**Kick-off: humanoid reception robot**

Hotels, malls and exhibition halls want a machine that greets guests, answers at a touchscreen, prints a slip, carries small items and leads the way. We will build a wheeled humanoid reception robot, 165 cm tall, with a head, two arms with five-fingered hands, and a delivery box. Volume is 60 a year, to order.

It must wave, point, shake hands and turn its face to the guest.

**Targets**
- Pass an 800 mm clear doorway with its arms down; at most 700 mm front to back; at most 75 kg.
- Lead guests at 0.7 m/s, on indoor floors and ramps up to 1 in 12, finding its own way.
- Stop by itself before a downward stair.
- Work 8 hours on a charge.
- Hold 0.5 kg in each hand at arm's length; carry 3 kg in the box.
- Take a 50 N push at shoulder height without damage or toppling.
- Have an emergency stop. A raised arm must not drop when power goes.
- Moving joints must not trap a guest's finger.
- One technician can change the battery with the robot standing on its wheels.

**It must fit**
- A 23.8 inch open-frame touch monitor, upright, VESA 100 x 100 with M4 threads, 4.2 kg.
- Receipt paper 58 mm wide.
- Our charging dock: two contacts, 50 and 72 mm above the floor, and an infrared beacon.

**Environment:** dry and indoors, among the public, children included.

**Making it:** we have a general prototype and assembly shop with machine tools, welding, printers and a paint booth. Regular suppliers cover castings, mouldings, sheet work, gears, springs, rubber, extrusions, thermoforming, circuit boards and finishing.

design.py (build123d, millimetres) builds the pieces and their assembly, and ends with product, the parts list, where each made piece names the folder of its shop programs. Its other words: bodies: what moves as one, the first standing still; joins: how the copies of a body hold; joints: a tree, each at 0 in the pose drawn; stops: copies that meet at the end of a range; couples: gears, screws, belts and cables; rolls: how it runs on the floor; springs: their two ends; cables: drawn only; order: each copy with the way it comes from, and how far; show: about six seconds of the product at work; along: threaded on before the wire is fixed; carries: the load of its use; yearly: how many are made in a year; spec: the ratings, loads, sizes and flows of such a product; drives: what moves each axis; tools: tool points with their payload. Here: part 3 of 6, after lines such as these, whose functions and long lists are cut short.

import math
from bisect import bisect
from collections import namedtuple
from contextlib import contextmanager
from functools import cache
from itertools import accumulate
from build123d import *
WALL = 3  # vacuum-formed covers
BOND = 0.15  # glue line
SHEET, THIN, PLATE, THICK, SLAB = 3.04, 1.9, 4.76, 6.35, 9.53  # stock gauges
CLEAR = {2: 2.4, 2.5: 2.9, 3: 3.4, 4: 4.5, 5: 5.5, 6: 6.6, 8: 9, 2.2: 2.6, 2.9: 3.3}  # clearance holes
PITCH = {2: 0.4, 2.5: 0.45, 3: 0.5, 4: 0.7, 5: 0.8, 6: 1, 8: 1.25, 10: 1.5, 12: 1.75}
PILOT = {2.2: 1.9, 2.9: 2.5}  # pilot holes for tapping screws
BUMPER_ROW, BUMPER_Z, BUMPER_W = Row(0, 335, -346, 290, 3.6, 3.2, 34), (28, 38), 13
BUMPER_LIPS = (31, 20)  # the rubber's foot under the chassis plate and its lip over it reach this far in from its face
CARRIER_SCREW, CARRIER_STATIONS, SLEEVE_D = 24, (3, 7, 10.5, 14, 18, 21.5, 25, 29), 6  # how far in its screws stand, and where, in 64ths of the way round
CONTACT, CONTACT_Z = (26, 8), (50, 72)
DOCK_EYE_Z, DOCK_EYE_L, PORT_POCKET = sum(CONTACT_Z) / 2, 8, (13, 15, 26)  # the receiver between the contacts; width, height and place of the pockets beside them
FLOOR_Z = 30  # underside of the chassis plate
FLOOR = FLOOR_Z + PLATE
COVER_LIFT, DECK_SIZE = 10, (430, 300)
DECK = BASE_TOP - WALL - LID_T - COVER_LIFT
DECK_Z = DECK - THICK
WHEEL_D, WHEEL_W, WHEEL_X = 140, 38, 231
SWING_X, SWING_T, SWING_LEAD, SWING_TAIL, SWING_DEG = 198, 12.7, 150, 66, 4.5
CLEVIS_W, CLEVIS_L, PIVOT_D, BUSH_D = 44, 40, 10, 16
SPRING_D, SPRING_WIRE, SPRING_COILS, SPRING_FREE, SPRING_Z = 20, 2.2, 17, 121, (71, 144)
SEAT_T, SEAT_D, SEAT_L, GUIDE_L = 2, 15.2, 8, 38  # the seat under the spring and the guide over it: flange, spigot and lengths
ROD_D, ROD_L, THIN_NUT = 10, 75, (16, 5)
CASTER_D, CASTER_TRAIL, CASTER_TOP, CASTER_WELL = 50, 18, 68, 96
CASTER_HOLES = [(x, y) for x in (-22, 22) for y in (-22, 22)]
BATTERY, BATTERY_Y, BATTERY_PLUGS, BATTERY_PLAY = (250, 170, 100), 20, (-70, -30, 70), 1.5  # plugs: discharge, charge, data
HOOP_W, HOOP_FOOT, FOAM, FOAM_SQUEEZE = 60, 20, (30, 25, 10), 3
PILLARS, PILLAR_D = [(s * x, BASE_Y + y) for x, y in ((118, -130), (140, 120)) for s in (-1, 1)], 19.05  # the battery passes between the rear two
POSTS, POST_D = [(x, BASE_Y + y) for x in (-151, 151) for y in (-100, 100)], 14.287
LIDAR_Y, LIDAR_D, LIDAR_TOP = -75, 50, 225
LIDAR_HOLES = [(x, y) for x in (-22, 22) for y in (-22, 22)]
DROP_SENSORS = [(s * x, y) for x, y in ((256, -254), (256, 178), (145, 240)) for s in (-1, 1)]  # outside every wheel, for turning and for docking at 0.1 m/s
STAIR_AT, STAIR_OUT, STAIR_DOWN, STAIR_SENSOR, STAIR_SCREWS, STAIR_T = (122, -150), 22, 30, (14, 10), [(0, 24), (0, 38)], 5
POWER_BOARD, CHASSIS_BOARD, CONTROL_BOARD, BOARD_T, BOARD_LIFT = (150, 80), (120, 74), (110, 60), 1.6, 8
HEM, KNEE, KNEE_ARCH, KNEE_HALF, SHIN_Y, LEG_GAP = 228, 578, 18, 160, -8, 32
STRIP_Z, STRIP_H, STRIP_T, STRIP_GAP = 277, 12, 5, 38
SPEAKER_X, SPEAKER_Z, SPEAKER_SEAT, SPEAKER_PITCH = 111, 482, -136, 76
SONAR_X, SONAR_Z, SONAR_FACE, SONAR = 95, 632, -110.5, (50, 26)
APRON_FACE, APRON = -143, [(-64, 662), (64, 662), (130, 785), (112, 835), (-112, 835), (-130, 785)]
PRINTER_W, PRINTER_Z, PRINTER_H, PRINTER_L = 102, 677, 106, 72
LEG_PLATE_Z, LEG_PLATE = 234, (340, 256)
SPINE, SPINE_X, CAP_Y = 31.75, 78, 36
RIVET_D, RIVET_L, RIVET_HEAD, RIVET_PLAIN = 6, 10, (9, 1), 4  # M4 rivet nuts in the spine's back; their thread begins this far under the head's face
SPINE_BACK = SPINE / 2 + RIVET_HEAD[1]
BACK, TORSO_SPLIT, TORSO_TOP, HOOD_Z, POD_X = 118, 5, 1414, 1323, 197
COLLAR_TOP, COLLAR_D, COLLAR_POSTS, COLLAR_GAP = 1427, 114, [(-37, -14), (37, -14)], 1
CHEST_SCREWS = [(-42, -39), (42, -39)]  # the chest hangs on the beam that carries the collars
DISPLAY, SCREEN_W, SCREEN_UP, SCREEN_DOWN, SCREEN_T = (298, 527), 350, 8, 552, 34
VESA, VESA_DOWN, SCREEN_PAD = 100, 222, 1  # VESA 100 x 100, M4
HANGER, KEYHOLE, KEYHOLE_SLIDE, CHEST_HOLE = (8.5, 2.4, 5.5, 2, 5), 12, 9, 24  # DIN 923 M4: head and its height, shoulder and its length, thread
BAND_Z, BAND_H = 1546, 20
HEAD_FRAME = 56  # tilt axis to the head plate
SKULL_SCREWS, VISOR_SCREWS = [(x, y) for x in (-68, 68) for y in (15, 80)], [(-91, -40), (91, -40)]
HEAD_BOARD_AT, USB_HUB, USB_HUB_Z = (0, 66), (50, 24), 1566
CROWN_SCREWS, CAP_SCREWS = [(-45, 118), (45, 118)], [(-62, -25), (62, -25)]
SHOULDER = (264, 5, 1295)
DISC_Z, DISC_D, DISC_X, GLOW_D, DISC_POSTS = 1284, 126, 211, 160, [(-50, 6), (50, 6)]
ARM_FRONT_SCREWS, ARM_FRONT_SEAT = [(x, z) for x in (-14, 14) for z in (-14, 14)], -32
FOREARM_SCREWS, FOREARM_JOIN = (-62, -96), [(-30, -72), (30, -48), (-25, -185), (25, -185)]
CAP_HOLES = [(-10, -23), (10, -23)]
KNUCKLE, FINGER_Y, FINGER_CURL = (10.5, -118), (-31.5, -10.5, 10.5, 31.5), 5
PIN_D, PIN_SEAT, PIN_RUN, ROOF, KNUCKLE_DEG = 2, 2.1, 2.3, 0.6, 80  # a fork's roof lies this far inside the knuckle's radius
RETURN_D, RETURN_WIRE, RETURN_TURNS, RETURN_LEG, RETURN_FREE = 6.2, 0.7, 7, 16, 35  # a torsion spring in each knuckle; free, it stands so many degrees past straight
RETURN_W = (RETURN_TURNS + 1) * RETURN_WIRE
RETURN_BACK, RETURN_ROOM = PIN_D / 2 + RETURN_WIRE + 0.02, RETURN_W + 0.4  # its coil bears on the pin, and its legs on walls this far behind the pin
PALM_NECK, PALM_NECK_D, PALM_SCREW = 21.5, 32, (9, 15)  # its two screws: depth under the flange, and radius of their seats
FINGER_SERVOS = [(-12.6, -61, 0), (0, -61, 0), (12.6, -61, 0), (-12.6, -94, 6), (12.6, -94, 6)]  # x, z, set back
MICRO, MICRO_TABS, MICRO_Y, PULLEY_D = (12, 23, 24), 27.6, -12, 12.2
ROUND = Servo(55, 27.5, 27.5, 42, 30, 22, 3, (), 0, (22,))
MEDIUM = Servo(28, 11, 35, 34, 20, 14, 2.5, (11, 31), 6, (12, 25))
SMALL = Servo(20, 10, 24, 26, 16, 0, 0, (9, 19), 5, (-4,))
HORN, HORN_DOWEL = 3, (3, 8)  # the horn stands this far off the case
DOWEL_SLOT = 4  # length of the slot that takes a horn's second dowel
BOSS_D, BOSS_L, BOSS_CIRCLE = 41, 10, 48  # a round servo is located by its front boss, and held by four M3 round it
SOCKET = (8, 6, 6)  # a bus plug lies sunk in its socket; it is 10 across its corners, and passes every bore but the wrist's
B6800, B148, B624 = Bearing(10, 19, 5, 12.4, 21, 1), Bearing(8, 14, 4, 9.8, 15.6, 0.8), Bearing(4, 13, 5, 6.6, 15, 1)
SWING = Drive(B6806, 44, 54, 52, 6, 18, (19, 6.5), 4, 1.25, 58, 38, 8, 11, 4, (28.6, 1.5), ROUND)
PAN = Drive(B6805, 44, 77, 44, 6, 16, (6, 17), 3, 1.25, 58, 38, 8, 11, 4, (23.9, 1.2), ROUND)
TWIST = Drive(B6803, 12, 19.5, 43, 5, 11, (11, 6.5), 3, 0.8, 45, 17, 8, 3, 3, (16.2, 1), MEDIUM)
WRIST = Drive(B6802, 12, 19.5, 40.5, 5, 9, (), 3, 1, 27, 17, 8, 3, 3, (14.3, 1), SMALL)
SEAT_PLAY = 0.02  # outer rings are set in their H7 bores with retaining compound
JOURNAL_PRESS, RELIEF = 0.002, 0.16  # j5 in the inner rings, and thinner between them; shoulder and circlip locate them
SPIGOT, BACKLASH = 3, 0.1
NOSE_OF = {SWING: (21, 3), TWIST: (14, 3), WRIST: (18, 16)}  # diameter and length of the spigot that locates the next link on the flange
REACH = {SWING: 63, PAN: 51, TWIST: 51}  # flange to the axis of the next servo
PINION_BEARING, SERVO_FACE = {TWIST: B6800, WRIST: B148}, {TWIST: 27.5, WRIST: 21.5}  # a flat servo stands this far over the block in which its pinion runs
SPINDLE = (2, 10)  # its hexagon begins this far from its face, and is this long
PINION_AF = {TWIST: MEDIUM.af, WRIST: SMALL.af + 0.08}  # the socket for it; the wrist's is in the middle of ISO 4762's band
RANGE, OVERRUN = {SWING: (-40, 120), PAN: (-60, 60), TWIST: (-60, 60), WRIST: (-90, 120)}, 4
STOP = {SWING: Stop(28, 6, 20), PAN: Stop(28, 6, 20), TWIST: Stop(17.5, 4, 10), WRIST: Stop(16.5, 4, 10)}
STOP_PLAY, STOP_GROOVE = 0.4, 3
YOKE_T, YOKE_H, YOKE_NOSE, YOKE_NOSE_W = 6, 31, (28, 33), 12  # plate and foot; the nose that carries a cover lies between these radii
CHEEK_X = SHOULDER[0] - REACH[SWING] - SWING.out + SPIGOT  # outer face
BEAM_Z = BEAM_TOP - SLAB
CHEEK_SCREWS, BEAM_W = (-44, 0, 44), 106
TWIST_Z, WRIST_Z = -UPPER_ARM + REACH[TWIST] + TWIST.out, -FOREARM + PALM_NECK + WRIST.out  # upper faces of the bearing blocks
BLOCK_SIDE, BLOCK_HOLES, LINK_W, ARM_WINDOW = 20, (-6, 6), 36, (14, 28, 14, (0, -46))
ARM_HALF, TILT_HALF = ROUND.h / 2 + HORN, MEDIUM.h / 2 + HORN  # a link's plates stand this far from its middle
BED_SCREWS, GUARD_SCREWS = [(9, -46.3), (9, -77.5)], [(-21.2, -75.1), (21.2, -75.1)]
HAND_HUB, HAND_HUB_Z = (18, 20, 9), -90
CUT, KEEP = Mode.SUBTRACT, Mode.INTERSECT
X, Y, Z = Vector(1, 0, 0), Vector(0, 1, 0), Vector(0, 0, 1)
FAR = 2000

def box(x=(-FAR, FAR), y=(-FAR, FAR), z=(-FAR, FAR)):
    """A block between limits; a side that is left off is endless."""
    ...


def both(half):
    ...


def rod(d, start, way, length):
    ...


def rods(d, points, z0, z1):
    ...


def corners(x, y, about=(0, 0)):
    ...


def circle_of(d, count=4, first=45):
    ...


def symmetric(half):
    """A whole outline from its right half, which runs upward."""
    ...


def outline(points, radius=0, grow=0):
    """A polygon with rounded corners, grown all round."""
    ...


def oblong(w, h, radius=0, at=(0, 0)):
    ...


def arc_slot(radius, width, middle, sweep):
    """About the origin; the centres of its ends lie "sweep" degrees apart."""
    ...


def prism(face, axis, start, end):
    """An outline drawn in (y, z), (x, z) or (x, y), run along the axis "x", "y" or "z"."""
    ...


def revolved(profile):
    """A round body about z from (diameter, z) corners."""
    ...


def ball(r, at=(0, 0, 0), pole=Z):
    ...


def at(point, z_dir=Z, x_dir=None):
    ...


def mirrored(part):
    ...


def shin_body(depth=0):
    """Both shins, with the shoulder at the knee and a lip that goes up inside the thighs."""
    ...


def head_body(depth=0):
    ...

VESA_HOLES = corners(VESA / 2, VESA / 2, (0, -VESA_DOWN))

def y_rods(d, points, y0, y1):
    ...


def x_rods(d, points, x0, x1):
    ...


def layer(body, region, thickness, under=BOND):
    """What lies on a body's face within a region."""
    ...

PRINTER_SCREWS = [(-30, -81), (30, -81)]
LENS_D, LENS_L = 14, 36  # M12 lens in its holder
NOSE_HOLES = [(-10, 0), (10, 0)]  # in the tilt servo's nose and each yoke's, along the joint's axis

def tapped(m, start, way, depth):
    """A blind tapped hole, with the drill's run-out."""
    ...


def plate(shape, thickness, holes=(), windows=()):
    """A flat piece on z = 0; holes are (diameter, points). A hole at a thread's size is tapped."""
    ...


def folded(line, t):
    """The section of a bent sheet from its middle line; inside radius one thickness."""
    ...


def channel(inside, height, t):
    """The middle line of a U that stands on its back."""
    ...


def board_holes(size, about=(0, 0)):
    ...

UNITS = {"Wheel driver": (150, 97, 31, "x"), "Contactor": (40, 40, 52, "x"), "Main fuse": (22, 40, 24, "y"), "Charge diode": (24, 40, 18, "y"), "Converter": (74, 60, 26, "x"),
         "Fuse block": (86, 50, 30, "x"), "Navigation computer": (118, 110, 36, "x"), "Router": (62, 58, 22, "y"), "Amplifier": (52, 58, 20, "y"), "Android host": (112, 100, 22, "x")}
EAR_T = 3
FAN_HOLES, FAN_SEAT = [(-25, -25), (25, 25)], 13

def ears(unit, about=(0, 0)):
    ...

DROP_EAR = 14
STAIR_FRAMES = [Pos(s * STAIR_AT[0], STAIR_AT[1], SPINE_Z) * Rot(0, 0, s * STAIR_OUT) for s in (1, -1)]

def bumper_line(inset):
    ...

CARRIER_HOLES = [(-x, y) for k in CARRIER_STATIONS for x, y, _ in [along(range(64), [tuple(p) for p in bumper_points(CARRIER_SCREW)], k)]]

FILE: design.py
# ================================================================ turned pieces; a profile is (diameter, z) from the low end up


def turned(outside, bore=0, lead=0.5):
    """Round, with a chamfered bore if it has one."""
    z0, z1 = outside[0][1], outside[-1][1]
    inside = [(bore + 2 * lead, z1), (bore, z1 - lead), (bore, z0 + lead), (bore + 2 * lead, z0)] if bore else [(0, z1), (0, z0)]
    return revolved(outside + inside)


def chamfered(*steps, edge=0.5):
    """From steps (diameter, from, to), with both ends chamfered."""
    points = [(d, z) for d, z0, z1 in steps for z in (z0, z1)]
    (d0, z0), (d1, z1) = points[0], points[-1]
    return [(d0 - 2 * edge, z0), (d0, z0 + edge), *points[1:-1], (d1, z1 - edge), (d1 - 2 * edge, z1)]


# diameter, length, and the thread in each end with its depth
PILLAR, POST = (PILLAR_D, DECK_Z - FLOOR, 6, 14), (POST_D, LEG_PLATE_Z - DECK, 8, 17)


def pillar(d, length, m, depth):
    with BuildPart() as part:
        add(turned(chamfered((d, 0, length))))
        add([tapped(m, (0, 0, length), -Z, depth), tapped(m, (0, 0, 0), Z, depth)], mode=CUT)
    return part.part


def make_pillar():
    return pillar(*PILLAR)


def make_post():
    return pillar(*POST)


# The spring bears on z = 0 of each, and the spigot centres its coil within 0.2.
SPRING_SEAT, SPRING_GUIDE = ((chamfered((SEAT_D, SEAT_T - length, 0), (SPRING_D, 0, SEAT_T)), bore) for length, bore in ((SEAT_L, 5.2), (GUIDE_L, ROD_D + 0.2)))


def make_spring_seat():
    with BuildPart() as seat:
        add(turned(*SPRING_SEAT))
    return seat.part


def make_spring_guide():
    with BuildPart() as guide:
        add(turned(*SPRING_GUIDE))
    return guide.part


BUSH_HALF = CLEVIS_W / 2 - 0.3
BUSH = chamfered((BUSH_D - 0.04, -BUSH_HALF, SWING_T / 2), (BUSH_D + 5, SWING_T / 2, BUSH_HALF))  # bonded: a press would close its bore on the bolt


def make_pivot_bush():
    with BuildPart() as bush:
        add(turned(BUSH, PIVOT_D))
    return bush.part


def make_wheel_spring():
    with BuildPart() as spring:
        with BuildSketch():
            Circle(SPRING_D / 2)
            Circle(SPRING_D / 2 - SPRING_WIRE, mode=CUT)
        extrude(amount=SPRING_Z[1] - SPRING_Z[0])
    return spring.part


# ---- the hollow shaft drives: the pinion lies toward +y, the key toward -y


def centres(drive):
    return drive.module * (drive.teeth + drive.pinion) / 2


def key_seat(drive):
    """DIN 6885: length, depth in the shaft, and the z of its middle."""
    length = {3: 8, 4: 12}[drive.key]
    return length, {3: 1.8, 4: 2.5}[drive.key], -drive.gap - drive.face + 1 + length / 2


def housing_holes(drive):
    return circle_of(drive.bearing.flange + 8.5, first=45 * (drive is PAN))


def housing_profile(drive):
    return chamfered((drive.bearing.flange + 0.96, 0, SPIGOT), (drive.bearing.flange + 17, SPIGOT, drive.length))


def housing(drive):
    with BuildPart() as part:
        add(turned(housing_profile(drive), drive.bearing.D + SEAT_PLAY))
        add([tapped(4, (x, y, SPIGOT), Z, 9) for x, y in housing_holes(drive)], mode=CUT)
    return part.part


def make_shoulder_housing():
    return housing(SWING)


def make_neck_housing():
    return housing(PAN)


def shaft_end(drive):
    return -drive.gap - drive.face - drive.groove[1] - 2.5


def journals(b, length, over=JOURNAL_PRESS):
    """Steps for the two inner rings, and the relief between them."""
    inside = b.b - b.lip
    return [(b.d + over, -b.lip - 0.2, inside), (b.d - RELIEF, inside + 0.5, length - inside - 0.5), (b.d + over, length - inside, length + b.lip)]


def pinion_journals(drive):
    """They slide into their inner rings, with retaining compound."""
    return journals(PINION_BEARING[drive], drive.length, -SEAT_PLAY)


def shaft_profile(drive):
    b, flange = drive.bearing, drive.out - drive.flange_t
    nose = [(NOSE_OF[drive][0] - 0.02, drive.out, drive.out + NOSE_OF[drive][1])] if drive in NOSE_OF else []
    return chamfered((b.d - 0.03, shaft_end(drive), -b.lip - 0.8), *journals(b, drive.length), (b.inner - 0.2, drive.length + b.lip, flange), (drive.flange_d, flange, drive.out), *nose)


def stop_pin(drive, side=1):
    """Its place in the left (1) or the right (-1) arm; the middle of its slot lies toward -y."""
    return circle_of(2 * STOP[drive].r, 1, -90 + side * sum(RANGE[drive]) / 2 * (-1 if drive.servo is ROUND else 1))[0]

def stop_holes(drive):
    return sorted({stop_pin(drive, side) for side in (1, -1)})


def stop_slot(drive):
    """In the gear of a housed drive, which stands a quarter turn on, or in the block of an arm's."""
    (low, high), stop = RANGE[drive], STOP[drive]
    return arc_slot(stop.r, stop.d + STOP_PLAY, 180 if drive.servo is ROUND else -90, high - low + 2 * OVERRUN)


def hollow_shaft(drive):
    (groove, clip), (length, depth, middle), r, under = drive.groove, key_seat(drive), drive.bearing.d / 2, -drive.gap - drive.face
    with BuildPart() as shaft:
        add(turned(shaft_profile(drive), drive.bore))
        add(revolved([(groove, under - clip - 0.1), (2 * r + 2, under - clip - 0.1), (2 * r + 2, under), (groove, under)]), mode=CUT)  # DIN 471
        add(prism(oblong(drive.key, length, drive.key, (0, middle)), "y", -r - 1, depth - r), mode=CUT)
        if drive.holes:
            add(rods(drive.hole_d, corners(*drive.holes), drive.out - drive.flange_t, drive.out), mode=CUT)
        else:
            add(y_rods(drive.hole_d, [(0, drive.out + PALM_SCREW[0])], -20, 20), mode=CUT)
        if drive.servo is not ROUND:
            add(rods(STOP[drive].d, stop_holes(drive), drive.out - drive.flange_t, drive.out), mode=CUT)
    return shaft.part


def make_shoulder_shaft():
    return hollow_shaft(SWING)


def make_neck_shaft():
    return hollow_shaft(PAN)


def make_twist_shaft():
    return hollow_shaft(TWIST)


def make_wrist_shaft():
    return hollow_shaft(WRIST)


def teeth(module, count, first):
    """A 20 degree involute wheel; "first" is the angle of a tooth's middle."""
    pitch = module * count / 2
    base, tip, root = pitch * math.cos(math.radians(20)), pitch + module, pitch - 1.25 * module
    involute = lambda r: math.tan(a := math.acos(min(base / r, 1))) - a
    half = lambda r: (math.pi * module / 2 - BACKLASH) / (2 * pitch) + involute(pitch) - involute(r)
    polar = lambda r, a: (r * math.cos(a), r * math.sin(a))
    low, edges = root + 0.35 * module, []
    radii, foot = [low + (tip - low) * k / 4 for k in range(5)], half(low) + 0.22 * module / root
    for k in range(count):
        a, step = math.radians(first) + 2 * math.pi * k / count, 2 * math.pi / count
        edges += [Edge.make_spline([polar(root, a + s * foot)] + [polar(r, a + s * half(r)) for r in radii]) for s in (-1, 1)]
        edges += [Edge.make_three_point_arc(*(polar(r, a + t) for t in turns)) for r, turns in ((tip, (-half(tip), 0, half(tip))), (root, (foot, step / 2, step - foot)))]
    return Face(Wire(edges))


def gear_profile(drive):
    """The nose of the hub bears on the inner ring only."""
    b, tips = drive.bearing, drive.module * (drive.teeth + 2)
    hub, nose = min(b.d + 9, drive.module * (drive.teeth - 4.5)), b.d + 2.2
    return [(tips, -drive.gap - drive.face), (tips, -drive.gap), (hub, -drive.gap), (hub, -b.lip - 0.8), (nose, -b.lip - 0.8), (nose, -b.lip)]


def keyway_top(drive):
    return drive.bearing.d / 2 - key_seat(drive)[1] + drive.key + 0.2


def gear(drive):
    b, under = drive.bearing, -drive.gap - drive.face
    with BuildPart() as part:
        add([prism(teeth(drive.module, drive.teeth, 90 * (drive.servo is not ROUND)), "z", under, -drive.gap), turned(gear_profile(drive)[2:])])
        add(turned([(b.d + 0.6, under), (b.d, under + 0.3), (b.d, -b.lip - 0.3), (b.d + 0.6, -b.lip)]), mode=CUT)
        add(box(both(drive.key / 2), (-keyway_top(drive), 0)), mode=CUT)
        if drive.servo is ROUND:
            add(prism(stop_slot(drive), "z", under, -drive.gap), mode=CUT)
    return part.part


def pinion_top(drive):
    return drive.length + SERVO_FACE[drive] - SPINDLE[0]


def pinion_profile(drive):
    """From the block's flange side, z = 0, up to the servo."""
    b, low = PINION_BEARING[drive], drive.length + drive.gap
    hub, (first, *steps) = min(b.inner + 0.2, drive.module * (drive.pinion - 2.5) - 0.2), pinion_journals(drive)
    return chamfered((first[0], first[1] - 0.5, first[2]), *steps, (hub, drive.length + b.lip, low), (drive.module * (drive.pinion + 2), low, low + drive.face), (hub, low + drive.face, pinion_top(drive)))


def pinion_relief(drive):
    """Diameter and end of the hole that the broach runs out into."""
    return drive.servo.af + 1, pinion_top(drive) - SPINDLE[1]


def hexagon(across):
    return outline(circle_of(across / math.cos(math.pi / 6), 6, 0))


def pinion(drive):
    """It runs in two bearings beside the gear's, so the servo's hexagon gives it only torque. A gap faces -y."""
    low, (relief, end) = drive.length + drive.gap, pinion_relief(drive)
    with BuildPart() as part:
        add(turned(pinion_profile(drive)))
        add(box(z=(low, low + drive.face)), mode=CUT)
        add(prism(teeth(drive.module, drive.pinion, 180 / drive.pinion - 90), "z", low, low + drive.face))
        add([prism(hexagon(PINION_AF[drive]), "z", 0, pinion_top(drive)), revolved([(0, -5), (relief, -5), (relief, end), (0, end + 0.3 * relief)])], mode=CUT)
    return part.part


HORN_PINION_HUB, HORN_PINION_BORE = SWING.gap + SPIGOT - BOSS_L - HORN, 12
HORN_PINION_L = HORN_PINION_HUB + SWING.face


def make_horn_pinion():
    """Screwed and dowelled flat on the horn of the swing or the pan servo; a gap faces each way along y."""
    with BuildPart() as part:
        add([rod(ROUND.horn, (0, 0, 0), Z, HORN_PINION_HUB), prism(teeth(SWING.module, SWING.pinion, 90 + 180 / SWING.pinion), "z", HORN_PINION_HUB, HORN_PINION_L)])
        add([hole for d, points in (*horn_holes(ROUND, HORN_DOWELS), (HORN_PINION_BORE, [(0, 0)])) for hole in rods(d, points, 0, HORN_PINION_L)], mode=CUT)
    return part.part


def make_shoulder_gear():
    return gear(SWING)


def make_neck_gear():
    return gear(PAN)


def make_twist_gear():
    return gear(TWIST)


def make_wrist_gear():
    return gear(WRIST)


def make_twist_pinion():
    return pinion(TWIST)


def make_wrist_pinion():
    return pinion(WRIST)


PULLEY_Z, PULLEY_GROOVE, PULLEY_ROOT, SPLINE_D, SPLINE_AF = (1, 6), (2.95, 4.05), 9.4, 5.5, 4
KNOT_D, KNOT_Y = 2, 4


def make_tendon_pulley():
    """The tendon's knot sits in the hole, which opens into the groove."""
    (low, high), (z0, z1) = PULLEY_Z, PULLEY_GROOVE
    with BuildPart() as pulley:
        add(turned([(PULLEY_D, low), (PULLEY_D, high)]))
        add(prism(hexagon(SPLINE_AF), "z", low, high), mode=CUT)
        add([revolved([(PULLEY_ROOT, z0), (14, z0), (14, z1), (PULLEY_ROOT, z1)]), rod(KNOT_D, (0, KNOT_Y, low), Z, high - low)], mode=CUT)
    return pulley.part


# ================================================================ aluminium links


def boss_screws(y=0):
    return [(u, y + v) for u, v in circle_of(BOSS_CIRCLE)]


def drive_holes(drive):
    """What a plate needs for a housing and the servo beside it: their two bores set the gears' centres. The stop pin goes in the hole for its side."""
    return [(drive.bearing.flange + 1, [(0, 0)]), (CLEAR[4], housing_holes(drive)), (BOSS_D, [(0, centres(drive))]), (CLEAR[3], boss_screws(centres(drive))), (STOP[drive].d, stop_holes(drive))]


CHEEK_TOP, CHEEK_MIDDLE = SHOULDER[2] - BEAM_Z, CHEEK_X - SLAB / 2
CHEEK_THREADS = [(5, (x, CHEEK_TOP, SLAB / 2), Y, 12) for x in CHEEK_SCREWS]
BEAM_SCREWS = [(s * CHEEK_MIDDLE, SHOULDER[1] + y) for s in (1, -1) for y in CHEEK_SCREWS]


def make_shoulder_beam():
    holes = drive_holes(PAN) + [(CLEAR[6], corners(SPINE_X, CAP_Y)), (CLEAR[5], BEAM_SCREWS), (3, COLLAR_POSTS), (4, CHEST_SCREWS)]
    front, back = (SHOULDER[1] + y for y in both(BEAM_W / 2))
    shape = outline(symmetric([(CHEEK_X, front), (CHEEK_X, back), (52, back), (20, centres(PAN) + 28)]), 6)
    return plate(shape, SLAB, holes, [oblong(34, 76, 10, (s * 116, SHOULDER[1])) for s in (1, -1)])


def make_shoulder_cheek():
    """y runs down."""
    shape = outline(symmetric([(BEAM_W / 2, CHEEK_TOP), (58, 10), (22, centres(SWING) + 27)]), 4)
    with BuildPart() as cheek:
        add(plate(shape, SLAB, drive_holes(SWING) + [(3, DISC_POSTS)]))
        add([tapped(*thread) for thread in CHEEK_THREADS], mode=CUT)
    return cheek.part


BLOCK_THREADS = [(3, (s * ARM_HALF, y, TWIST.length / 2), X * -s, 6) for s in (1, -1) for y in BLOCK_HOLES]


def block_bores(drive):
    return [(drive.bearing.D + SEAT_PLAY, [(0, 0)]), (PINION_BEARING[drive].D + SEAT_PLAY, [(0, centres(drive))])]


def bearing_block(drive):
    """Gear and pinion both run in it, and their bores are made in one set-up."""
    back, nose = -STOP[drive].r - 4.5, centres(drive) + PINION_BEARING[drive].D / 2 + 2
    shape = outline(symmetric([(10, back), (ARM_HALF, -BLOCK_SIDE / 2 - 1), (ARM_HALF, BLOCK_SIDE / 2), (PINION_BEARING[drive].d - 2, nose)]), 2)
    with BuildPart() as block:
        add(plate(shape, drive.length, block_bores(drive)))
        add([prism(stop_slot(drive), "z", drive.length - STOP_GROOVE, drive.length)] + [tapped(*thread) for thread in BLOCK_THREADS], mode=CUT)
    return block.part


def make_twist_block():
    return bearing_block(TWIST)


def make_wrist_block():
    return bearing_block(WRIST)


YOKE_MIDDLE = YOKE_T + ROUND.h / 2 - BOSS_L  # height of the shaft's axis


def yoke_outline(drive):
    half, reach = drive.holes[0] + 5.5, REACH[drive]
    return outline(symmetric([(YOKE_NOSE_W / 2 + 2, -YOKE_NOSE[1]), (21, -21), (26, -6), (26, 12), (half, reach)]), 2)


def yoke(drive):
    """It carries a round servo on a shaft's flange. The servo's axis is z, and the foot lies toward +y."""
    reach, (inner, outer) = REACH[drive], YOKE_NOSE
    with BuildPart() as part:
        add([box(z=(0, YOKE_T)), box(y=(reach - YOKE_T, FAR), z=(0, YOKE_H)), box(both(YOKE_NOSE_W / 2), (-FAR, -inner), (0, YOKE_H))])
        add(prism(yoke_outline(drive), "z", 0, YOKE_H), mode=KEEP)
        add(rods(BOSS_D, [(0, 0)], 0, YOKE_T) + rods(CLEAR[3], boss_screws(), 0, YOKE_T) + y_rods(3, [(0, YOKE_MIDDLE + z) for z, _ in NOSE_HOLES], -outer, -inner), mode=CUT)
        for d, points in ((NOSE_OF[drive][0], [(0, YOKE_MIDDLE)]), (CLEAR[drive.hole_d], corners(*drive.holes, (0, YOKE_MIDDLE)))):
            add(y_rods(d, points, reach - YOKE_T, reach), mode=CUT)
    return part.part


def make_lift_yoke():
    return yoke(SWING)


def make_elbow_yoke():
    return yoke(TWIST)


ANGLE_LINE = [(0.2, SHEET / 2), *channel(MEDIUM.w, REACH[PAN] - MEDIUM.sides[0] + 6, SHEET)[2:]]


def make_tilt_angle():
    """Two of these on the neck's flange cradle the tilt servo, nose up, with its axis along y."""
    half, foot, top = MEDIUM.h / 2 - 1, PAN.holes[1] + 5.5, ANGLE_LINE[-1][1]
    with BuildPart() as part:
        add(prism(folded(ANGLE_LINE, SHEET), "y", -foot, foot))
        add(prism(outline(symmetric([(foot, -1), (foot, 8), (half, 13), (half, top - 3), (half - 3, top)])), "x", -40, 40), mode=KEEP)
        add(rods(CLEAR[PAN.hole_d], corners(*PAN.holes), 0, SHEET) + rods(PAN.bore, [(0, 0)], 0, SHEET), mode=CUT)
        add(x_rods(CLEAR[3], [(0, REACH[PAN] - y) for y in MEDIUM.sides], -40, 40), mode=CUT)
    return part.part


HORN_DOWELS, DOWEL_SEAT = circle_of(ROUND.circle, 2, 0), HORN_DOWEL[0] + SEAT_PLAY


def horn_holes(servo, dowels=HORN_DOWELS[:1]):
    return [(CLEAR[servo.horn_m], circle_of(servo.circle))] + [(DOWEL_SEAT, dowels)] * (servo is ROUND)


def dowel_slot():
    """The first dowel locates a link in its round hole. The second only clocks it, between the flanks of this slot, so their distance is free."""
    return oblong(DOWEL_SLOT, DOWEL_SEAT, DOWEL_SEAT, HORN_DOWELS[1])


IDLER_HOLE = [(B624.D + SEAT_PLAY, [(0, 0)])]
TWIST_SIDES, WRIST_SIDES = ([(centres(drive) - y, z + SERVO_FACE[drive] + drive.servo.h / 2) for y in drive.servo.sides] for drive, z in ((TWIST, TWIST_Z), (WRIST, WRIST_Z)))


def link_plate(block_z, holes, windows=(), head=LINK_W / 2):
    """It hangs from its joint's axis, the origin, to the bearing block."""
    end, half = block_z - TWIST.length, LINK_W / 2
    with BuildSketch() as shape:
        add(outline(symmetric([(BLOCK_SIDE / 2, end), (half, end + 40), (half, 0)])))
        Circle(head)
    return plate(shape.face(), SHEET, holes + [(CLEAR[3], [(x, block_z - TWIST.length / 2) for x in BLOCK_HOLES])], windows)


def make_arm_horn_plate():
    return link_plate(TWIST_Z, horn_holes(ROUND) + [(CLEAR[3], TWIST_SIDES), (3, ARM_FRONT_SCREWS)], [oblong(*ARM_WINDOW), dowel_slot()], 24)


def make_arm_idler_plate():
    """The bus lead comes in through its window."""
    return link_plate(TWIST_Z, IDLER_HOLE + [(CLEAR[3], TWIST_SIDES)], [oblong(*ARM_WINDOW)])


def forearm_plate(side, joint, slots=()):
    holes = [(CLEAR[3], [(side * y, z) for y, z in WRIST_SIDES]), (CLEAR[2.9], [(side * y, z) for y, z in BED_SCREWS]), (3, CAP_HOLES + [(0, z) for z in FOREARM_SCREWS])]
    return link_plate(WRIST_Z, joint + holes, [oblong(12, 20, 12, (0, -143)), *slots])


def make_forearm_horn_plate():
    return forearm_plate(1, horn_holes(ROUND), [dowel_slot()])


def make_forearm_idler_plate():
    return forearm_plate(-1, IDLER_HOLE)


HEAD_BRACKET_HOLES = [(TILT_HALF + 19, y) for y in (-8, 8)]
HEAD_BRACKET_LINE = [(TILT_HALF + x, z) for x, z in ((SHEET / 2, -14), (SHEET / 2, HEAD_FRAME - SHEET / 2), (26, HEAD_FRAME - SHEET / 2))]


def head_bracket(joint):
    """About the tilt axis, x."""
    with BuildPart() as bracket:
        add(prism(folded(HEAD_BRACKET_LINE, SHEET), "y", -14, 14))
        add(prism(oblong(28, 128, 28, (0, 50)), "x", 0, 60), mode=KEEP)
        add(rods(3, HEAD_BRACKET_HOLES, 40, 60) + [hole for d, points in joint for hole in x_rods(d, points, 0, 30)], mode=CUT)
    return bracket.part


def make_head_horn_bracket():
    return head_bracket(horn_holes(MEDIUM))


def make_head_idler_bracket():
    return head_bracket(IDLER_HOLE)


def make_head_plate():
    shape = outline(symmetric([(98, -48), (98, -28), (78, -8), (78, 92), (54, 126)]), 5)
    holes = [(CLEAR[3], corners(*HEAD_BRACKET_HOLES[1])), (CLEAR[2.9], SKULL_SCREWS + VISOR_SCREWS), (3, CROWN_SCREWS + board_holes(CONTROL_BOARD, HEAD_BOARD_AT))]
    return plate(shape, SHEET, holes, [oblong(86, 76, 16, HEAD_BOARD_AT), oblong(44, 50, 12, (0, -12))])


MICRO_AXIS, MICRO_TAB = 5.75, (4, 6.5)  # the output lies this far from the middle; the tabs lie this deep under the top


def micro_screws():
    return [(x, MICRO_Y + back, z + s * MICRO_TABS / 2) for x, z, back in FINGER_SERVOS for s in (1, -1)]


BED_SEAT, BED_BACK = MICRO_Y + MICRO_TAB[1], MICRO_Y + MICRO[2] + FINGER_SERVOS[-1][2] + 3
GUARD_GAP, GUARD_SEAT = 0.25, BED_SEAT - 10  # the gap to a pulley's rim is under half a tendon


def make_servo_bed():
    """Three ribs for the finger servos, and a guide for the tendons."""
    (_, upper, _), (_, lower, back), room = FINGER_SERVOS[0], FINGER_SERVOS[-1], MICRO[1] / 2 + 0.2
    seat, rear, top, middle, end = BED_SEAT, BED_BACK - 2.5, upper + room + 6, (upper + lower) / 2, lower - room - 5
    corner = 5
    with BuildPart() as bed:
        add(box(both(ARM_HALF - corner), (rear, BED_BACK), (end, top)))
        add([box(both(ARM_HALF), (y, BED_BACK), z) for y, z in ((seat, (upper + room, top)), (seat, (middle, upper - room)),
                                                                (seat + back, (lower + room, middle)), (seat + back, (end, lower - room)))])
        add(prism(outline(symmetric([(ARM_HALF, -30), (ARM_HALF, BED_BACK - corner), (ARM_HALF - corner, BED_BACK)])), "z", end, top), mode=KEEP)
        add(box(both(6), (-17, 1), (end, lower - room)))
        add(rods(8, [(0, -10)], end, lower) + [rod(PILOT[2.9], (s * ARM_HALF, *p), X * -s, 8) for s in (1, -1) for p in BED_SCREWS] + y_rods(PILOT[2.2], GUARD_SCREWS, seat, seat + 8), mode=CUT)
        add([rod(PILOT[2.2], (x, y + MICRO_TAB[1], z), Y, 8.5) for x, y, z in micro_screws()] + y_rods(7, [(x, z) for x, z, _ in FINGER_SERVOS], rear, FAR), mode=CUT)
    return bed.part


def make_pulley_guard():
    """It closes the far half of each pulley's groove, so that a slack tendon stays in."""
    (_, upper, _), (x, lower, back) = ((x, z - MICRO_AXIS, back) for x, z, back in (FINGER_SERVOS[0], FINGER_SERVOS[-1]))
    rear, front = (MICRO_Y - z for z in PULLEY_Z)
    leg, edge = x + MICRO[0] / 2 + 0.3, ARM_HALF - 0.3
    with BuildPart() as guard:
        add(box(both(edge), (front, rear), (upper + 2, upper + 9)))
        for s in (1, -1):
            add([box((s * leg, s * edge), (front, rear), (lower - 9, upper + 9)), box((s * (x - 2), s * edge), (front, rear + back), (lower - 9, lower + 9)),
                 box((s * leg, s * edge), (front, BED_SEAT), (GUARD_SCREWS[0][1] - 4, GUARD_SCREWS[0][1] + 4))])
        add(y_rods(PULLEY_D + 2 * GUARD_GAP, [(x, z - MICRO_AXIS) for x, z, _ in FINGER_SERVOS], front, 0), mode=CUT)
        add(y_rods(CLEAR[2.2], GUARD_SCREWS, front, 0) + [box(y=(front, GUARD_SEAT), z=(GUARD_SCREWS[0][1] - 2.6, GUARD_SCREWS[0][1] + 2.6))], mode=CUT)
    return guard.part


def plug_rows(size, back, front, ends=((), ())):
    """Plugs at even steps along a board's two long edges, and 14 apart along the short ones."""
    long = {name: ((size[0] - 18) * ((k + 0.5) / len(row) - 0.5), side * (size[1] / 2 - 8)) for side, row in ((1, back), (-1, front)) for k, name in enumerate(row)}
    return long | {name: (side * (size[0] / 2 - 6), 14 * (k - (len(row) - 1) / 2)) for side, row in zip((-1, 1), ends) for k, name in enumerate(row)}


def numbered(name, count):
    return [f"{name} {k}" for k in range(1, count + 1)]


POWER_PLUGS = plug_rows(POWER_BOARD, ("battery", "contactor", "wheels", "servos", "watch"), ("coil", "stop", "button", "12 V", "5 V"))
CHASSIS_PLUGS = plug_rows(CHASSIS_BOARD, (*numbered("floor", len(DROP_SENSORS) + len(STAIR_FRAMES)), "dock"), ("12 V", *numbered("toe", 2), *numbered("strip", 3), "host", "driver", "battery"),
                          (("watch", *numbered("edge", 2)), numbered("sonar", 2)))
CONTROL_PLUGS = plug_rows(CONTROL_BOARD, (*numbered("bus", 5), "host"), ("24 V", "12 V", "feed", *numbered("out", 4), "touch"))


def make_power_board():
    return plate(oblong(*POWER_BOARD, 3), BOARD_T, [(3.2, board_holes(POWER_BOARD))])


def make_chassis_board():
    return plate(oblong(*CHASSIS_BOARD, 3), BOARD_T, [(3.2, board_holes(CHASSIS_BOARD))])


def make_control_board():
    return plate(oblong(*CONTROL_BOARD, 3), BOARD_T, [(3.2, board_holes(CONTROL_BOARD))])


# ================================================================ bought parts, to their catalogue sizes
# A thread is (diameter, mouth, way in, depth).


def bored(threads):
    return [rod(d, start, way, depth) for d, start, way, depth in threads]


IDLER_BOSS = HORN + SHEET + B624.lip - B624.b


def servo_threads(servo, direct):
    """A servo that drives its joint directly has a thread for the idler bearing in its back."""
    idler = [(4, (0, 0, -servo.h - IDLER_BOSS), (0, 0, 1), 9)] * direct
    if servo is ROUND:
        return [(3, (x, y, -BOSS_L), (0, 0, -1), 7) for x, y in boss_screws()] + idler
    sides = [(3, (s * servo.w / 2, y, -servo.h / 2), (-s, 0, 0), 8.5) for s in (1, -1) for y in servo.sides]
    return sides + [(3, (0, -servo.nose, -servo.h / 2 + z), (0, 1, 0), 6) for z, _ in NOSE_HOLES] * direct + idler


def servo_sockets(servo):
    """The mouths of the bus sockets, z outward: one in the tail, then those in the back."""
    return [at((0, servo.tail, -servo.h / 2), Y, X)] * (servo is not SMALL) + [at((0, y, -servo.h), -Z, X) for y in servo.sockets]


def make_servo_case(servo, direct=False):
    """Its output is the z axis, its front face z = 0, its tail toward +y."""
    with BuildPart() as case:
        if servo is ROUND:
            add(turned(chamfered((servo.w, -servo.h, -BOSS_L), (BOSS_D - 0.02, -BOSS_L, 0))))
        else:
            add(prism(oblong(servo.w, servo.nose + servo.tail, 2, (0, (servo.tail - servo.nose) / 2)), "z", -servo.h, 0))
        if direct:
            add(rod(6.4, (0, 0, -servo.h), -Z, IDLER_BOSS))
        add([rod(servo.horn + 0.2, (0, 0, -3), Z, 3), *bored(servo_threads(servo, direct))], mode=CUT)
        add([mouth * box(both(SOCKET[0] / 2), both(SOCKET[1] / 2), (-SOCKET[2], 1)) for mouth in servo_sockets(servo)], mode=CUT)
    return case.part


def horn_threads(servo):
    return [(servo.horn_m, (x, y, HORN), (0, 0, -1), 5.6) for x, y in circle_of(servo.circle)]


def make_servo_horn(servo):
    with BuildPart() as horn:
        add(rod(servo.horn, (0, 0, -2.95), Z, HORN + 2.95))
        add(bored(horn_threads(servo)) + rods(DOWEL_SEAT, circle_of(servo.circle, 4, 0), HORN + SHEET - HORN_DOWEL[1], HORN) * (servo is ROUND), mode=CUT)
    return horn.part


def make_servo_spindle(servo):
    """The output of a flat servo that turns a pinion: a steel hexagon."""
    with BuildPart() as spindle:
        add([rod(servo.horn, (0, 0, -2.95), Z, 2.9), rod(servo.af + 3, (0, 0, -1), Z, SPINDLE[0] + 1), prism(hexagon(servo.af - 0.04), "z", 0, sum(SPINDLE))])
    return spindle.part


def make_hand_hub():
    """It lies on z = 0."""
    w, length, h = HAND_HUB
    return prism(oblong(w, length, 1), "z", 0, h)


def return_leg(way):
    """Of a knuckle's spring as it stands, up (1) or down (-1): its root, and its tip."""
    link, r = Rot(0, FINGER_CURL * (way < 0), 0), (RETURN_D - RETURN_WIRE) / 2
    root = RETURN_COIL + (link * Pos(r, way * (RETURN_W - RETURN_WIRE) / 2, 0)).position
    return root, root + (link * Pos(0, 0, way * RETURN_LEG)).position


RETURN_COIL = (Rot(0, FINGER_CURL / 2, 0) * Pos(RETURN_BACK - RETURN_D / 2, 0, 0)).position


def make_return_spring():
    """As fitted, about its knuckle's pin; the coil is drawn as a tube."""
    with BuildPart() as spring:
        for d, mode in ((RETURN_D, Mode.ADD), (RETURN_D - 2 * RETURN_WIRE, CUT)):
            add(rod(d, RETURN_COIL - Y * RETURN_W / 2, Y, RETURN_W), mode=mode)
        add([rod(RETURN_WIRE - 0.02, root, tip - root, RETURN_LEG) for root, tip in map(return_leg, (1, -1))])
    return spring.part


def make_spring_pin(length):
    """ISO 8750, as its hole squeezes it."""
    return turned(chamfered((PIN_D + 0.02, 0, length), edge=0.15), 1.1, 0.05)


def make_finger_servo():
    (w, length, h), middle = MICRO, (0, MICRO_AXIS)
    with BuildPart() as case:
        add([prism(oblong(w, length, 1, middle), "z", -h, 0), prism(oblong(w, MICRO_TABS + 4.8, 1, middle), "z", -MICRO_TAB[1], -MICRO_TAB[0])])
        add([rod(SPLINE_D + 0.1, (0, 0, -4), Z, 4)] + rods(CLEAR[2.2], [(0, MICRO_AXIS + s * MICRO_TABS / 2) for s in (1, -1)], -h, 0), mode=CUT)
    return case.part


SPLINE_THREAD = [(2.5, (0, 0, PULLEY_Z[1] - 0.2), (0, 0, -1), 7)]


def make_finger_servo_spline():
    with BuildPart() as spline:
        add([rod(SPLINE_D, (0, 0, -3.95), Z, PULLEY_Z[0] + 3.95), prism(hexagon(SPLINE_AF - 0.04), "z", 0, PULLEY_Z[1] - 0.2)])
        add(bored(SPLINE_THREAD), mode=CUT)
    return spline.part


def make_outer_ring(b):
    """Flanged, with its shields; the flange lies under z = 0."""
    low, high, race = -b.lip, b.b - b.lip, b.D - b.inner + b.d
    return revolved([(b.inner + 0.4, low + 0.3), (race, low + 0.3), (race, low), (b.flange, low), (b.flange, 0), (b.D, 0), (b.D, high - 0.3), (b.D - 0.6, high),
                     (race, high), (race, high - 0.3), (b.inner + 0.4, high - 0.3)])


def make_inner_ring(b):
    return turned([(b.inner, -b.lip), (b.inner, b.b - b.lip)], b.d, 0.3)


def make_circlip(drive):
    d, t = drive.groove
    with BuildPart() as clip:
        add(revolved([(d, -t), (1.22 * d, -t), (1.22 * d, 0), (d, 0)]))
        add(box(both(1), (0, FAR)), mode=CUT)
    return clip.part


def make_key(drive):
    """It lies on y = 0."""
    return prism(oblong(drive.key - 0.02, key_seat(drive)[0] - 0.1, drive.key), "y", -drive.key, 0)


AXLE_SEAT = SWING_X + SWING_T / 2 - WHEEL_X
AXLE_END = AXLE_SEAT - SWING_T - 14


def make_hub_motor_stator():
    """With the axle; z points away from the robot, and the flats lie across y."""
    with BuildPart() as stator:
        add(revolved([(5, AXLE_END), (12, AXLE_END), (12, AXLE_SEAT), (22, AXLE_SEAT), (22, -12), (96, -12), (96, 12), (0, 12), (0, -10), (5, -10)]))
        add([box(y=(s * 5, s * 20), z=(AXLE_END, AXLE_SEAT)) for s in (1, -1)], mode=CUT)
    return stator.part


def make_hub_motor_wheel():
    half = WHEEL_W / 2
    with BuildPart() as wheel:
        add(revolved([(22.1, 2 - half), (104, 2 - half), (108, -half), (WHEEL_D - 6, -half), (WHEEL_D, 3 - half), (WHEEL_D, half - 3), (WHEEL_D - 6, half), (108, half), (104, half - 2),
                      (0, half - 2), (0, 12.1), (97, 12.1), (97, -12.1), (22.1, -12.1)]))
        add([revolved([(WHEEL_D - 3, z - 0.8), (WHEEL_D + 1, z - 1.3), (WHEEL_D + 1, z + 1.3), (WHEEL_D - 3, z + 0.8)]) for z in (-8, 0, 8)], mode=CUT)  # tread
    return wheel.part


def make_caster_plate():
    with BuildPart() as top:
        add([prism(oblong(58, 58, 6), "z", CASTER_TOP - 3, CASTER_TOP), rod(12, (0, 0, CASTER_TOP - 10), Z, 8), rod(18, (0, 0, CASTER_TOP - 12), Z, 2)])
        add(rods(CLEAR[6], CASTER_HOLES, 0, FAR), mode=CUT)
    return top.part


def make_caster_fork():
    r, top = CASTER_D / 2, CASTER_TOP - 3.05
    leg = outline([(-16, top - 4), (14, top - 4), (14, top - 12), (7 - CASTER_TRAIL, r - 6), (-7 - CASTER_TRAIL, r - 6), (-7 - CASTER_TRAIL, r + 12)], 2)
    with BuildPart() as fork:
        add([rod(42, (0, 0, top - 6.9), Z, 6.9), prism(leg, "y", 10.2, 13), prism(leg, "y", -13, -10.2), rod(6, (-CASTER_TRAIL, -14, r), Y, 28)])
        add(rod(12.1, (0, 0, 50), Z, 20), mode=CUT)
    return fork.part


def make_caster_wheel():
    return turned(chamfered((CASTER_D, -10.1, 10.1), edge=2.5), 6.1)


def make_battery():
    w, length, h = BATTERY
    with BuildPart() as pack:
        add(box(both(w / 2), both(length / 2), (0, h)))
        fillet(pack.edges(), 4)
        add([box((x - 9, x + 9), (length / 2, length / 2 + 8), (62, 74)) for x in BATTERY_PLUGS])
        add(Pos(0, length / 2, 24) * plate(oblong(116, 44, 10), 16, windows=[oblong(108, 36, 6)]))  # the strap that it is pulled by
    return pack.part


def make_battery_foam():
    """As it is before the battery squeezes it."""
    return prism(oblong(*FOAM[:2]), "y", -FOAM[2], 0)


def make_unit(name, fins=False):
    """A cased unit on z = 0, with two ears for M3 and a row of sockets."""
    w, length, h, way = UNITS[name]
    with BuildPart() as case:
        add([prism(oblong(w, length, 3), "z", 0, h), prism(oblong(*((w + 24, 16) if way == "x" else (16, length + 24)), 3), "z", 0, EAR_T)])
        add(rods(CLEAR[3], ears(name), 0, EAR_T) + [box(both(w / 2 - 3), (length / 2 - 14, length / 2 - 4), (h - 4, h))], mode=CUT)
        if fins:
            add([box((x - 2, x + 2), (-length, length / 2 - 18), (h - 5, h)) for x in range(8 - w // 2, w // 2 - 6, 8)], mode=CUT)
    return case.part


def make_fan():
    with BuildPart() as fan:
        add(plate(oblong(60, 60, 4), 15, [(57, [(0, 0)]), (CLEAR[3], corners(25, 25))]))
        add([rod(24, (0, 0, 1), Z, 13)] + [Rot(0, 0, 60 * k) * box((10, 29), both(3), (3, 12)) for k in range(6)])
        add(rods(6.2, corners(25, 25), FAN_SEAT, 15), mode=CUT)
    return fan.part


LIDAR_THREADS = [(3, (x, y, 0), (0, 0, 1), 7) for x, y in LIDAR_HOLES]


def make_lidar():
    h = LIDAR_TOP - DECK
    with BuildPart() as lidar:
        add([prism(oblong(56, 56, 5), "z", 0, 10), revolved([(0, 10), (LIDAR_D, 10), (LIDAR_D, h - 24), (LIDAR_D - 3, h - 23), (LIDAR_D - 3, h - 9), (LIDAR_D, h - 8), (LIDAR_D, h - 1), (LIDAR_D - 2, h), (0, h)])])
        add(bored(LIDAR_THREADS), mode=CUT)
    return lidar.part


def make_drop_sensor():
    with BuildPart() as sensor:
        add([box(both(8), both(8), (0, 14)), box((0, DROP_EAR + 5), both(5), (0, 2)), rod(8.6, (0, 0, -PLATE - 2), Z, PLATE + 2)])
        add(rods(CLEAR[3], [(DROP_EAR, 0)], 0, 2), mode=CUT)
    return sensor.part


def make_stair_sensor():
    side, length = STAIR_SENSOR
    with BuildPart() as sensor:
        add(prism(oblong(side, side, 1.5), "z", BOND, length))
        add(rods(5, [(-3, 0), (3, 0)], length - 0.5, length), mode=CUT)
    return sensor.part


def safety_edge(s):
    """One half of the collision sensor. Its foot, drawn as the carrier squeezes it, and its lip grip the chassis plate."""
    (low, high), (foot, lip) = BUMPER_Z, BUMPER_LIPS
    with BuildPart() as edge:
        add(prism(bumper_line(0), "z", low, high))
        add([prism(bumper_line(inset), "z", *z) for inset, z in ((foot, (low, FLOOR_Z)), (BUMPER_W - 0.1, (FLOOR_Z, FLOOR)), (lip, (FLOOR, high)))], mode=CUT)
        add([box(x=(s, -s * FAR))] + rods(SLEEVE_D + 0.2, [(s * x, y) for x, y in CARRIER_HOLES], low, FLOOR_Z), mode=CUT)
    return edge.part


def make_left_safety_edge():
    return safety_edge(1)


def make_right_safety_edge():
    return safety_edge(-1)


def make_carrier_sleeve():
    return turned([(SLEEVE_D, 0), (SLEEVE_D, FLOOR_Z - BUMPER_Z[0])], 3.2, 0.2)

def make_dock_receiver():
    """Its window is z = 0."""
    with BuildPart() as receiver:
        extrude(oblong(*(side - 2 * BOND for side in CONTACT), 2), -DOCK_EYE_L)
        add(rods(4.5, [(x, 0) for x in (-7.5, 0, 7.5)], -0.5, 0), mode=CUT)
    return receiver.part


def light_strip(x, y):
    return layer(shin_body, box(x, y, (STRIP_Z - STRIP_H / 2, STRIP_Z + STRIP_H / 2)), STRIP_T)


def make_front_light_strip():
    return light_strip(both(300), (-300, SHIN_Y - 1))


@cache
def make_left_light_strip():
    return light_strip((STRIP_GAP, 300), (SHIN_Y + 1, 300))


def make_right_light_strip():
    return mirrored(make_left_light_strip())


def make_head_light_strip():
    return layer(head_body, box(y=(72, FAR), z=(BAND_Z - 3, BAND_Z + 3)), 1.5, 2 + 2 * BOND)


def make_shoulder_light():
    return plate(Face(Wire.make_circle(GLOW_D / 2)), 2, [(DISC_D + 0.6, [(0, 0)])])


def make_speaker():
    with BuildPart() as speaker:
        add([revolved([(0, 8), (20, 8), (60, 0), (70, 0), (70, 2), (62, 2), (40, 16), (40, 28), (0, 28)])] + [box(both(5), (s * 32, s * (SPEAKER_PITCH / 2 + 4.5)), (0, 2)) for s in (1, -1)])
        add(rods(CLEAR[2.9], [(0, s * SPEAKER_PITCH / 2) for s in (1, -1)], 0, 2), mode=CUT)
    return speaker.part


def make_camera():
    """It looks along +z from the origin."""
    with BuildPart() as camera:
        add([rod(LENS_D, (0, 0, 0), -Z, LENS_L), box(both(19), both(12), (-LENS_L - 1.6, -LENS_L)), box(both(5), both(3), (-LENS_L - 6, -LENS_L - 1))])
        add(ball(7, (0, 0, 5.5)), mode=CUT)
    return camera.part


def make_ultrasonic_sensor():
    w, h = SONAR
    with BuildPart() as sensor:
        add(prism(oblong(w - 2 * BOND, h - 2 * BOND, h), "z", -24, 0))
        add(rods(17, [(-11, 0), (11, 0)], -3, 0), mode=CUT)
    return sensor.part


PRINTER_THREADS = [(4, (x, y, PRINTER_Z), (0, 0, 1), 8) for x, y in PRINTER_SCREWS]


def make_printer():
    face = APRON_FACE - 1.5
    with BuildPart() as printer:
        add(prism(oblong(PRINTER_W, PRINTER_H, 3.5, (0, PRINTER_Z + PRINTER_H / 2)), "y", face, face + PRINTER_L))
        add([box(both(31), (face, face + 12), (PRINTER_Z + 88, PRINTER_Z + 90))] + bored(PRINTER_THREADS), mode=CUT)  # the slot for 58 mm paper
    return printer.part


VESA_THREADS = [(4, (x, SCREEN_T - WALL, z), (0, -1, 0), 9) for x, z in VESA_HOLES]


def make_touchscreen():
    w, h = DISPLAY
    with BuildPart() as panel:
        add([box(both(w / 2 + 9), (BOND, 15), (-h - 10, 3.5)), prism(oblong(170, 150, 10, (0, -VESA_DOWN)), "y", 14, SCREEN_T - WALL)])
        add(bored(VESA_THREADS), mode=CUT)
    return panel.part


def make_slab(w, h, t):
    """A small board or panel on z = 0, with its socket."""
    with BuildPart() as part:
        add([box(both(w / 2), both(h / 2), (0, t)), box(both(min(w / 4, 8)), both(3), (t, t + 3))])
    return part.part


def make_lamp(d, length):
    return turned(chamfered((d, -length, 0), edge=0.8))


def make_toe_lamp():
    """Its collar lies on the inside of the cover."""
    with BuildPart() as lamp:
        add(make_lamp(5, 9))
        add(rod(10, (0, 0, -4.35), -Z, 1))
    return lamp.part


def make_door_magnet():
    """Its face is z = 0."""
    with BuildPart() as magnet:
        add(rod(25, (0, 0, 0), -Z, 20 - BOND))
        add(revolved([(12, -0.5), (21, -0.5), (21, 0), (12, 0)]), mode=CUT)
    return magnet.part


def make_door_armature():
    return turned(chamfered((25, BOND - 3, 0)))


def make_panel_switch(d, head_d, head_z):
    """The panel's face is z = 0."""
    return revolved([(0, -34), (d - 4, -34), (d - 4, -16), (d, -16), (d, 0), (d + 4, 0), (d + 4, 2), (head_d * 0.6, 2), (head_d * 0.6, head_z / 2), (head_d, head_z / 2),
                     (head_d, head_z * 0.85), (head_d * 0.8, head_z), (0, head_z)])


def make_nut(d, across, h, insert=0):
    with BuildPart() as part:
        add([prism(hexagon(across), "z", 0, h), rod(across - 1, (0, 0, 0), Z, h + insert)])
        add(rod(d, (0, 0, 0), Z, h + insert), mode=CUT)
    return part.part


STANDOFF_L = BACK - WALL - SPINE_BACK - SHEET
SPACERS = {"Board spacer": (3, BOARD_LIFT, 5.5, 4), "Cover spacer": (4, COVER_LIFT, 7, 6), "Screen spacer": (4, 2 * WALL + SCREEN_PAD, 7, 6)}  # thread, length, hexagon, stud
STANDOFF_THREADS = [(4, (0, 0, 0), Z, 13), (4, (0, 0, STANDOFF_L), -Z, 13)]


def make_spacer(name):
    m, length, across, stud = SPACERS[name]
    with BuildPart() as part:
        add([prism(hexagon(across), "z", 0, length), rod(m, (0, 0, 0), -Z, stud)])
        add(rod(m, (0, 0, length), -Z, min(length - 1.5, 12)), mode=CUT)
    return part.part


def make_box_standoff():
    with BuildPart() as part:
        add(prism(hexagon(8), "z", 0, STANDOFF_L))
        add(bored(STANDOFF_THREADS), mode=CUT)
    return part.part


def make_stud(d, length, socket_af=0):
    """Threaded all along, down from z = 0."""
    with BuildPart() as stud:
        add(turned(chamfered((d, -length, 0), edge=0.1 * d)))
        if socket_af:
            add(prism(hexagon(socket_af), "z", -2.5, 0), mode=CUT)
    return stud.part


def make_hanger_screw():
    """Its shoulder seats on z = 0."""
    head, high, d, length, thread = HANGER
    with BuildPart() as screw:
        add(revolved([(0, -thread), (4, -thread), (4, 0), (d, 0), (d, length), (head, length), (head, length + high), (0, length + high)]))
        add(box(y=both(0.5), z=(length + high / 2, FAR)), mode=CUT)
    return screw.part


def make_countersunk_screw(d, length):
    """ISO 10642; the top of its head is z = 0."""
    with BuildPart() as screw:
        add(revolved([(0, -length), (0.77 * d, -length), (d, 0.12 * d - length), (d, -0.62 * d), (2.24 * d, 0), (0, 0)]))
        add(prism(hexagon(0.67 * d), "z", -0.4 * d, 0), mode=CUT)
    return screw.part


def make_rivet_nut():
    """The bulge that setting raises behind the wall is left off"""
    d, t = RIVET_HEAD
    return revolved([(4, -RIVET_L), (RIVET_D - 0.6, -RIVET_L), (RIVET_D, 0.5 - RIVET_L), (RIVET_D, 0), (d, 0), (d, t), (4.6, t), (4.6, t - RIVET_PLAIN), (4, t - RIVET_PLAIN)])


def make_grommet():
    """In the tilt angles, over the neck shaft's bore."""
    d = PAN.bore
    return revolved([(d - 2.6, 0.2), (d - 0.1, 0.2), (d - 0.1, SHEET), (d + 2.5, SHEET), (d + 2.5, SHEET + 0.8), (d - 1.6, SHEET + 0.8), (d - 2.6, SHEET)])


def make_cable_bush(drive):
    """In the mouth of a shaft's spigot. It is split, and goes on the lead after the plug has passed."""
    d, length = NOSE_OF[drive]
    with BuildPart() as bush:
        add(turned([(drive.bore, -4), (drive.bore, 0), (d - 0.4, 0), (d - 0.4, YOKE_T - length)], drive.bore - 2))
    return bush.part


def make_servo_spacer(servo):
    return turned([(7, 0), (7, ARM_HALF - servo.w / 2)], 3.2, 0.2)


SHOULDER_BOLT_L = CLEVIS_W + 6


def make_shoulder_bolt():
    """ISO 7379; its shank is ground 0.04 under size."""
    end = -SHOULDER_BOLT_L
    with BuildPart() as bolt:
        add(revolved([(0, end - 13), (8, end - 13), (8, end), (PIVOT_D - 0.04, end), (PIVOT_D - 0.04, 0), (16, 0), (16, 7), (0, 7)]))
        add(prism(hexagon(5), "z", 3, 7), mode=CUT)
    return bolt.part


def make_screw(kind, d, length):
    """Cap ("ISO4762"), button ("ISO7380") or pan-head tapping screw."""
    if kind == "ISO4762":
        across, high = {2: 3.8, 2.5: 4.5, 3: 5.5, 4: 7, 5: 8.5, 6: 10, 8: 13}[d], d
        head = [(across, 0), (across, 0.9 * high), (0.9 * across, high)]
    else:
        across, high = 1.9 * d, (0.55 if kind == "ISO7380" else 0.83) * d
        across = {6: 10.5}.get(d, across)
        head = [(across, 0), (across, 0.15 * high), (0.9 * across, 0.4 * high), (0.6 * across, high)] if kind == "ISO7380" else [(across, 0), (across, 0.58 * high), (0.65 * across, high)]
    point = [(0.2 * d, -length), (d, 0.8 * d - length)] if kind == "TAPPING" else [(0.77 * d, -length), (d, 0.12 * d - length)]
    with BuildPart() as part:
        add(revolved([(0, -length), *point, (d, 0), *head, (0, high)]))
        if kind == "TAPPING":
            add([box(both(0.45 * d), both(0.1 * d), (0.4 * high, high)), box(both(0.1 * d), both(0.45 * d), (0.4 * high, high))], mode=CUT)
        else:
            add(prism(hexagon((0.78 if kind == "ISO4762" else 0.63) * d), "z", 0.45 * high, high), mode=CUT)
    return part.part


def make_dowel(d, length):
    return turned(chamfered((d, 0, length), edge=0.1 * d))


# ================================================================ the list of pieces

PIECES = {}


def made(material, finish, *names):
    for name in names:
        PIECES[name] = {"folder": name.lower().replace(" ", "_"), "material": material, "finish": finish}


def pair(*names):
    return [f"{side} {name}" for name in names for side in ("Left", "Right")]


def bought(name, what, finish=None, grams=None, female=(), male=(), pitch=None, **more):
    threads = [{"male": is_male, "d": d, "pitch": pitch or PITCH[d], "from": list(start), "to": list(Vector(start) + Vector(way) * depth)}
               for is_male, group in ((False, female), (True, male)) for d, start, way, depth in group]
    PIECES[name] = {key: value for key, value in dict(bought=what, finish=finish, grams=grams, threads=threads, **more).items() if value}


WHITE, BLACK, GREY, BLUE, CYAN = "white paint", "black paint", "#a4a7ab paint", "#1840b0 plastic", "#20e0e0 plastic"
made("ABS", WHITE, "Base cover", "Shin front", "Shin back", "Thigh front", "Thigh back", "Torso front", "Torso back", "Screen back", "Screen bezel", "Box tub", "Box door", "Box wall",
     "Hinge knuckle")
made("ABS", "white plastic", "Base lid")
made("ABS", BLACK, "Port block")
made("PETG", BLACK, "Cap")
made("resin", WHITE, "Port frame", "Knee pod", "Face boss", "Neck collar", "Neck sleeve", "Hinge barrel", "Chin", "Skull", *pair("shin panel", "shoulder pad", "ear", "arm front", "arm back", "forearm outer", "forearm inner"))
made("resin", BLACK, "Visor", "Crown", "Head band")
made("resin", GREY, "Shoulder collar", "Shoulder hub", "Elbow band", "Elbow cap")
made("PETG", "light grey plastic", "Front hem cleat", "Back hem cleat", "Front knee cleat", "Back knee cleat", "Printer cleat", "Thigh cleat", "Front hip cleat", "Back hip cleat", "Catch post", "Servo bed",
     "Chest cleat", "Bezel post", "Shin lap", *pair("speaker ring", "thigh lap", "hip lap", "torso lap"))
made("PETG", "black plastic", "Wheel guard")
made("ABS", "white plastic", "Finger root", "Finger middle", "Fingertip", "Little fingertip", "Thumb root", "Thumb tip")
made("resin", "white plastic", "Pulley guard", *pair("cuff", "hand back"))
made("ABS", "#a4a7ab plastic", *pair("palm"))
made("resin", "black plastic", "Stair seat", *pair("wrist band", "hand key"))
made("resin", BLUE, *pair("toe light"))
made("acrylic", BLUE, "Ear light")
made("acrylic", CYAN, "Shoulder light")
made("acrylic", "clear", "Eye window")
made("mild steel S235", BLACK, "Chassis plate", "Caster bridge", "Battery hoop", "Clevis", "Swing arm", "Column", "Leg plate", "Hem lug", "Spine tube",
     "Rung", "Knee rung", "Spine cap", "Screen bracket")
made("aluminium 6061-T6", "aluminium", "Deck", "Pillar", "Spring seat", "Shoulder beam", "Shoulder cheek", "Shoulder housing", "Neck housing", "Twist block", "Wrist block",
     "Lift yoke", "Elbow yoke", "Arm horn plate", "Arm idler plate", "Forearm horn plate", "Forearm idler plate")
made("aluminium 5052-H32", "aluminium", "Lower tray", "Upper tray", "Head plate", "Tilt angle", "Head horn bracket", "Head idler bracket", "Battery chock")
made("aluminium 5052-H32", BLACK, *pair("bumper carrier"))
made("steel C45", "blackened steel", "Post", *(f"{joint} shaft" for joint in ("Shoulder", "Neck", "Twist", "Wrist")))
made("case-hardening steel 16MnCr5", "steel", "Shoulder gear", "Neck gear", "Twist gear", "Wrist gear", "Horn pinion", "Twist pinion", "Wrist pinion")
made("rubber", "black rubber", "Screen pad", "Cable comb")
made("phosphor bronze", "bronze", "Pivot bush")
made("brass C260", "brass", "Charge contact")
made("spring steel", "steel", "Wheel spring")
made("acetal (POM)", "white plastic", "Tendon pulley", "Spring guide")
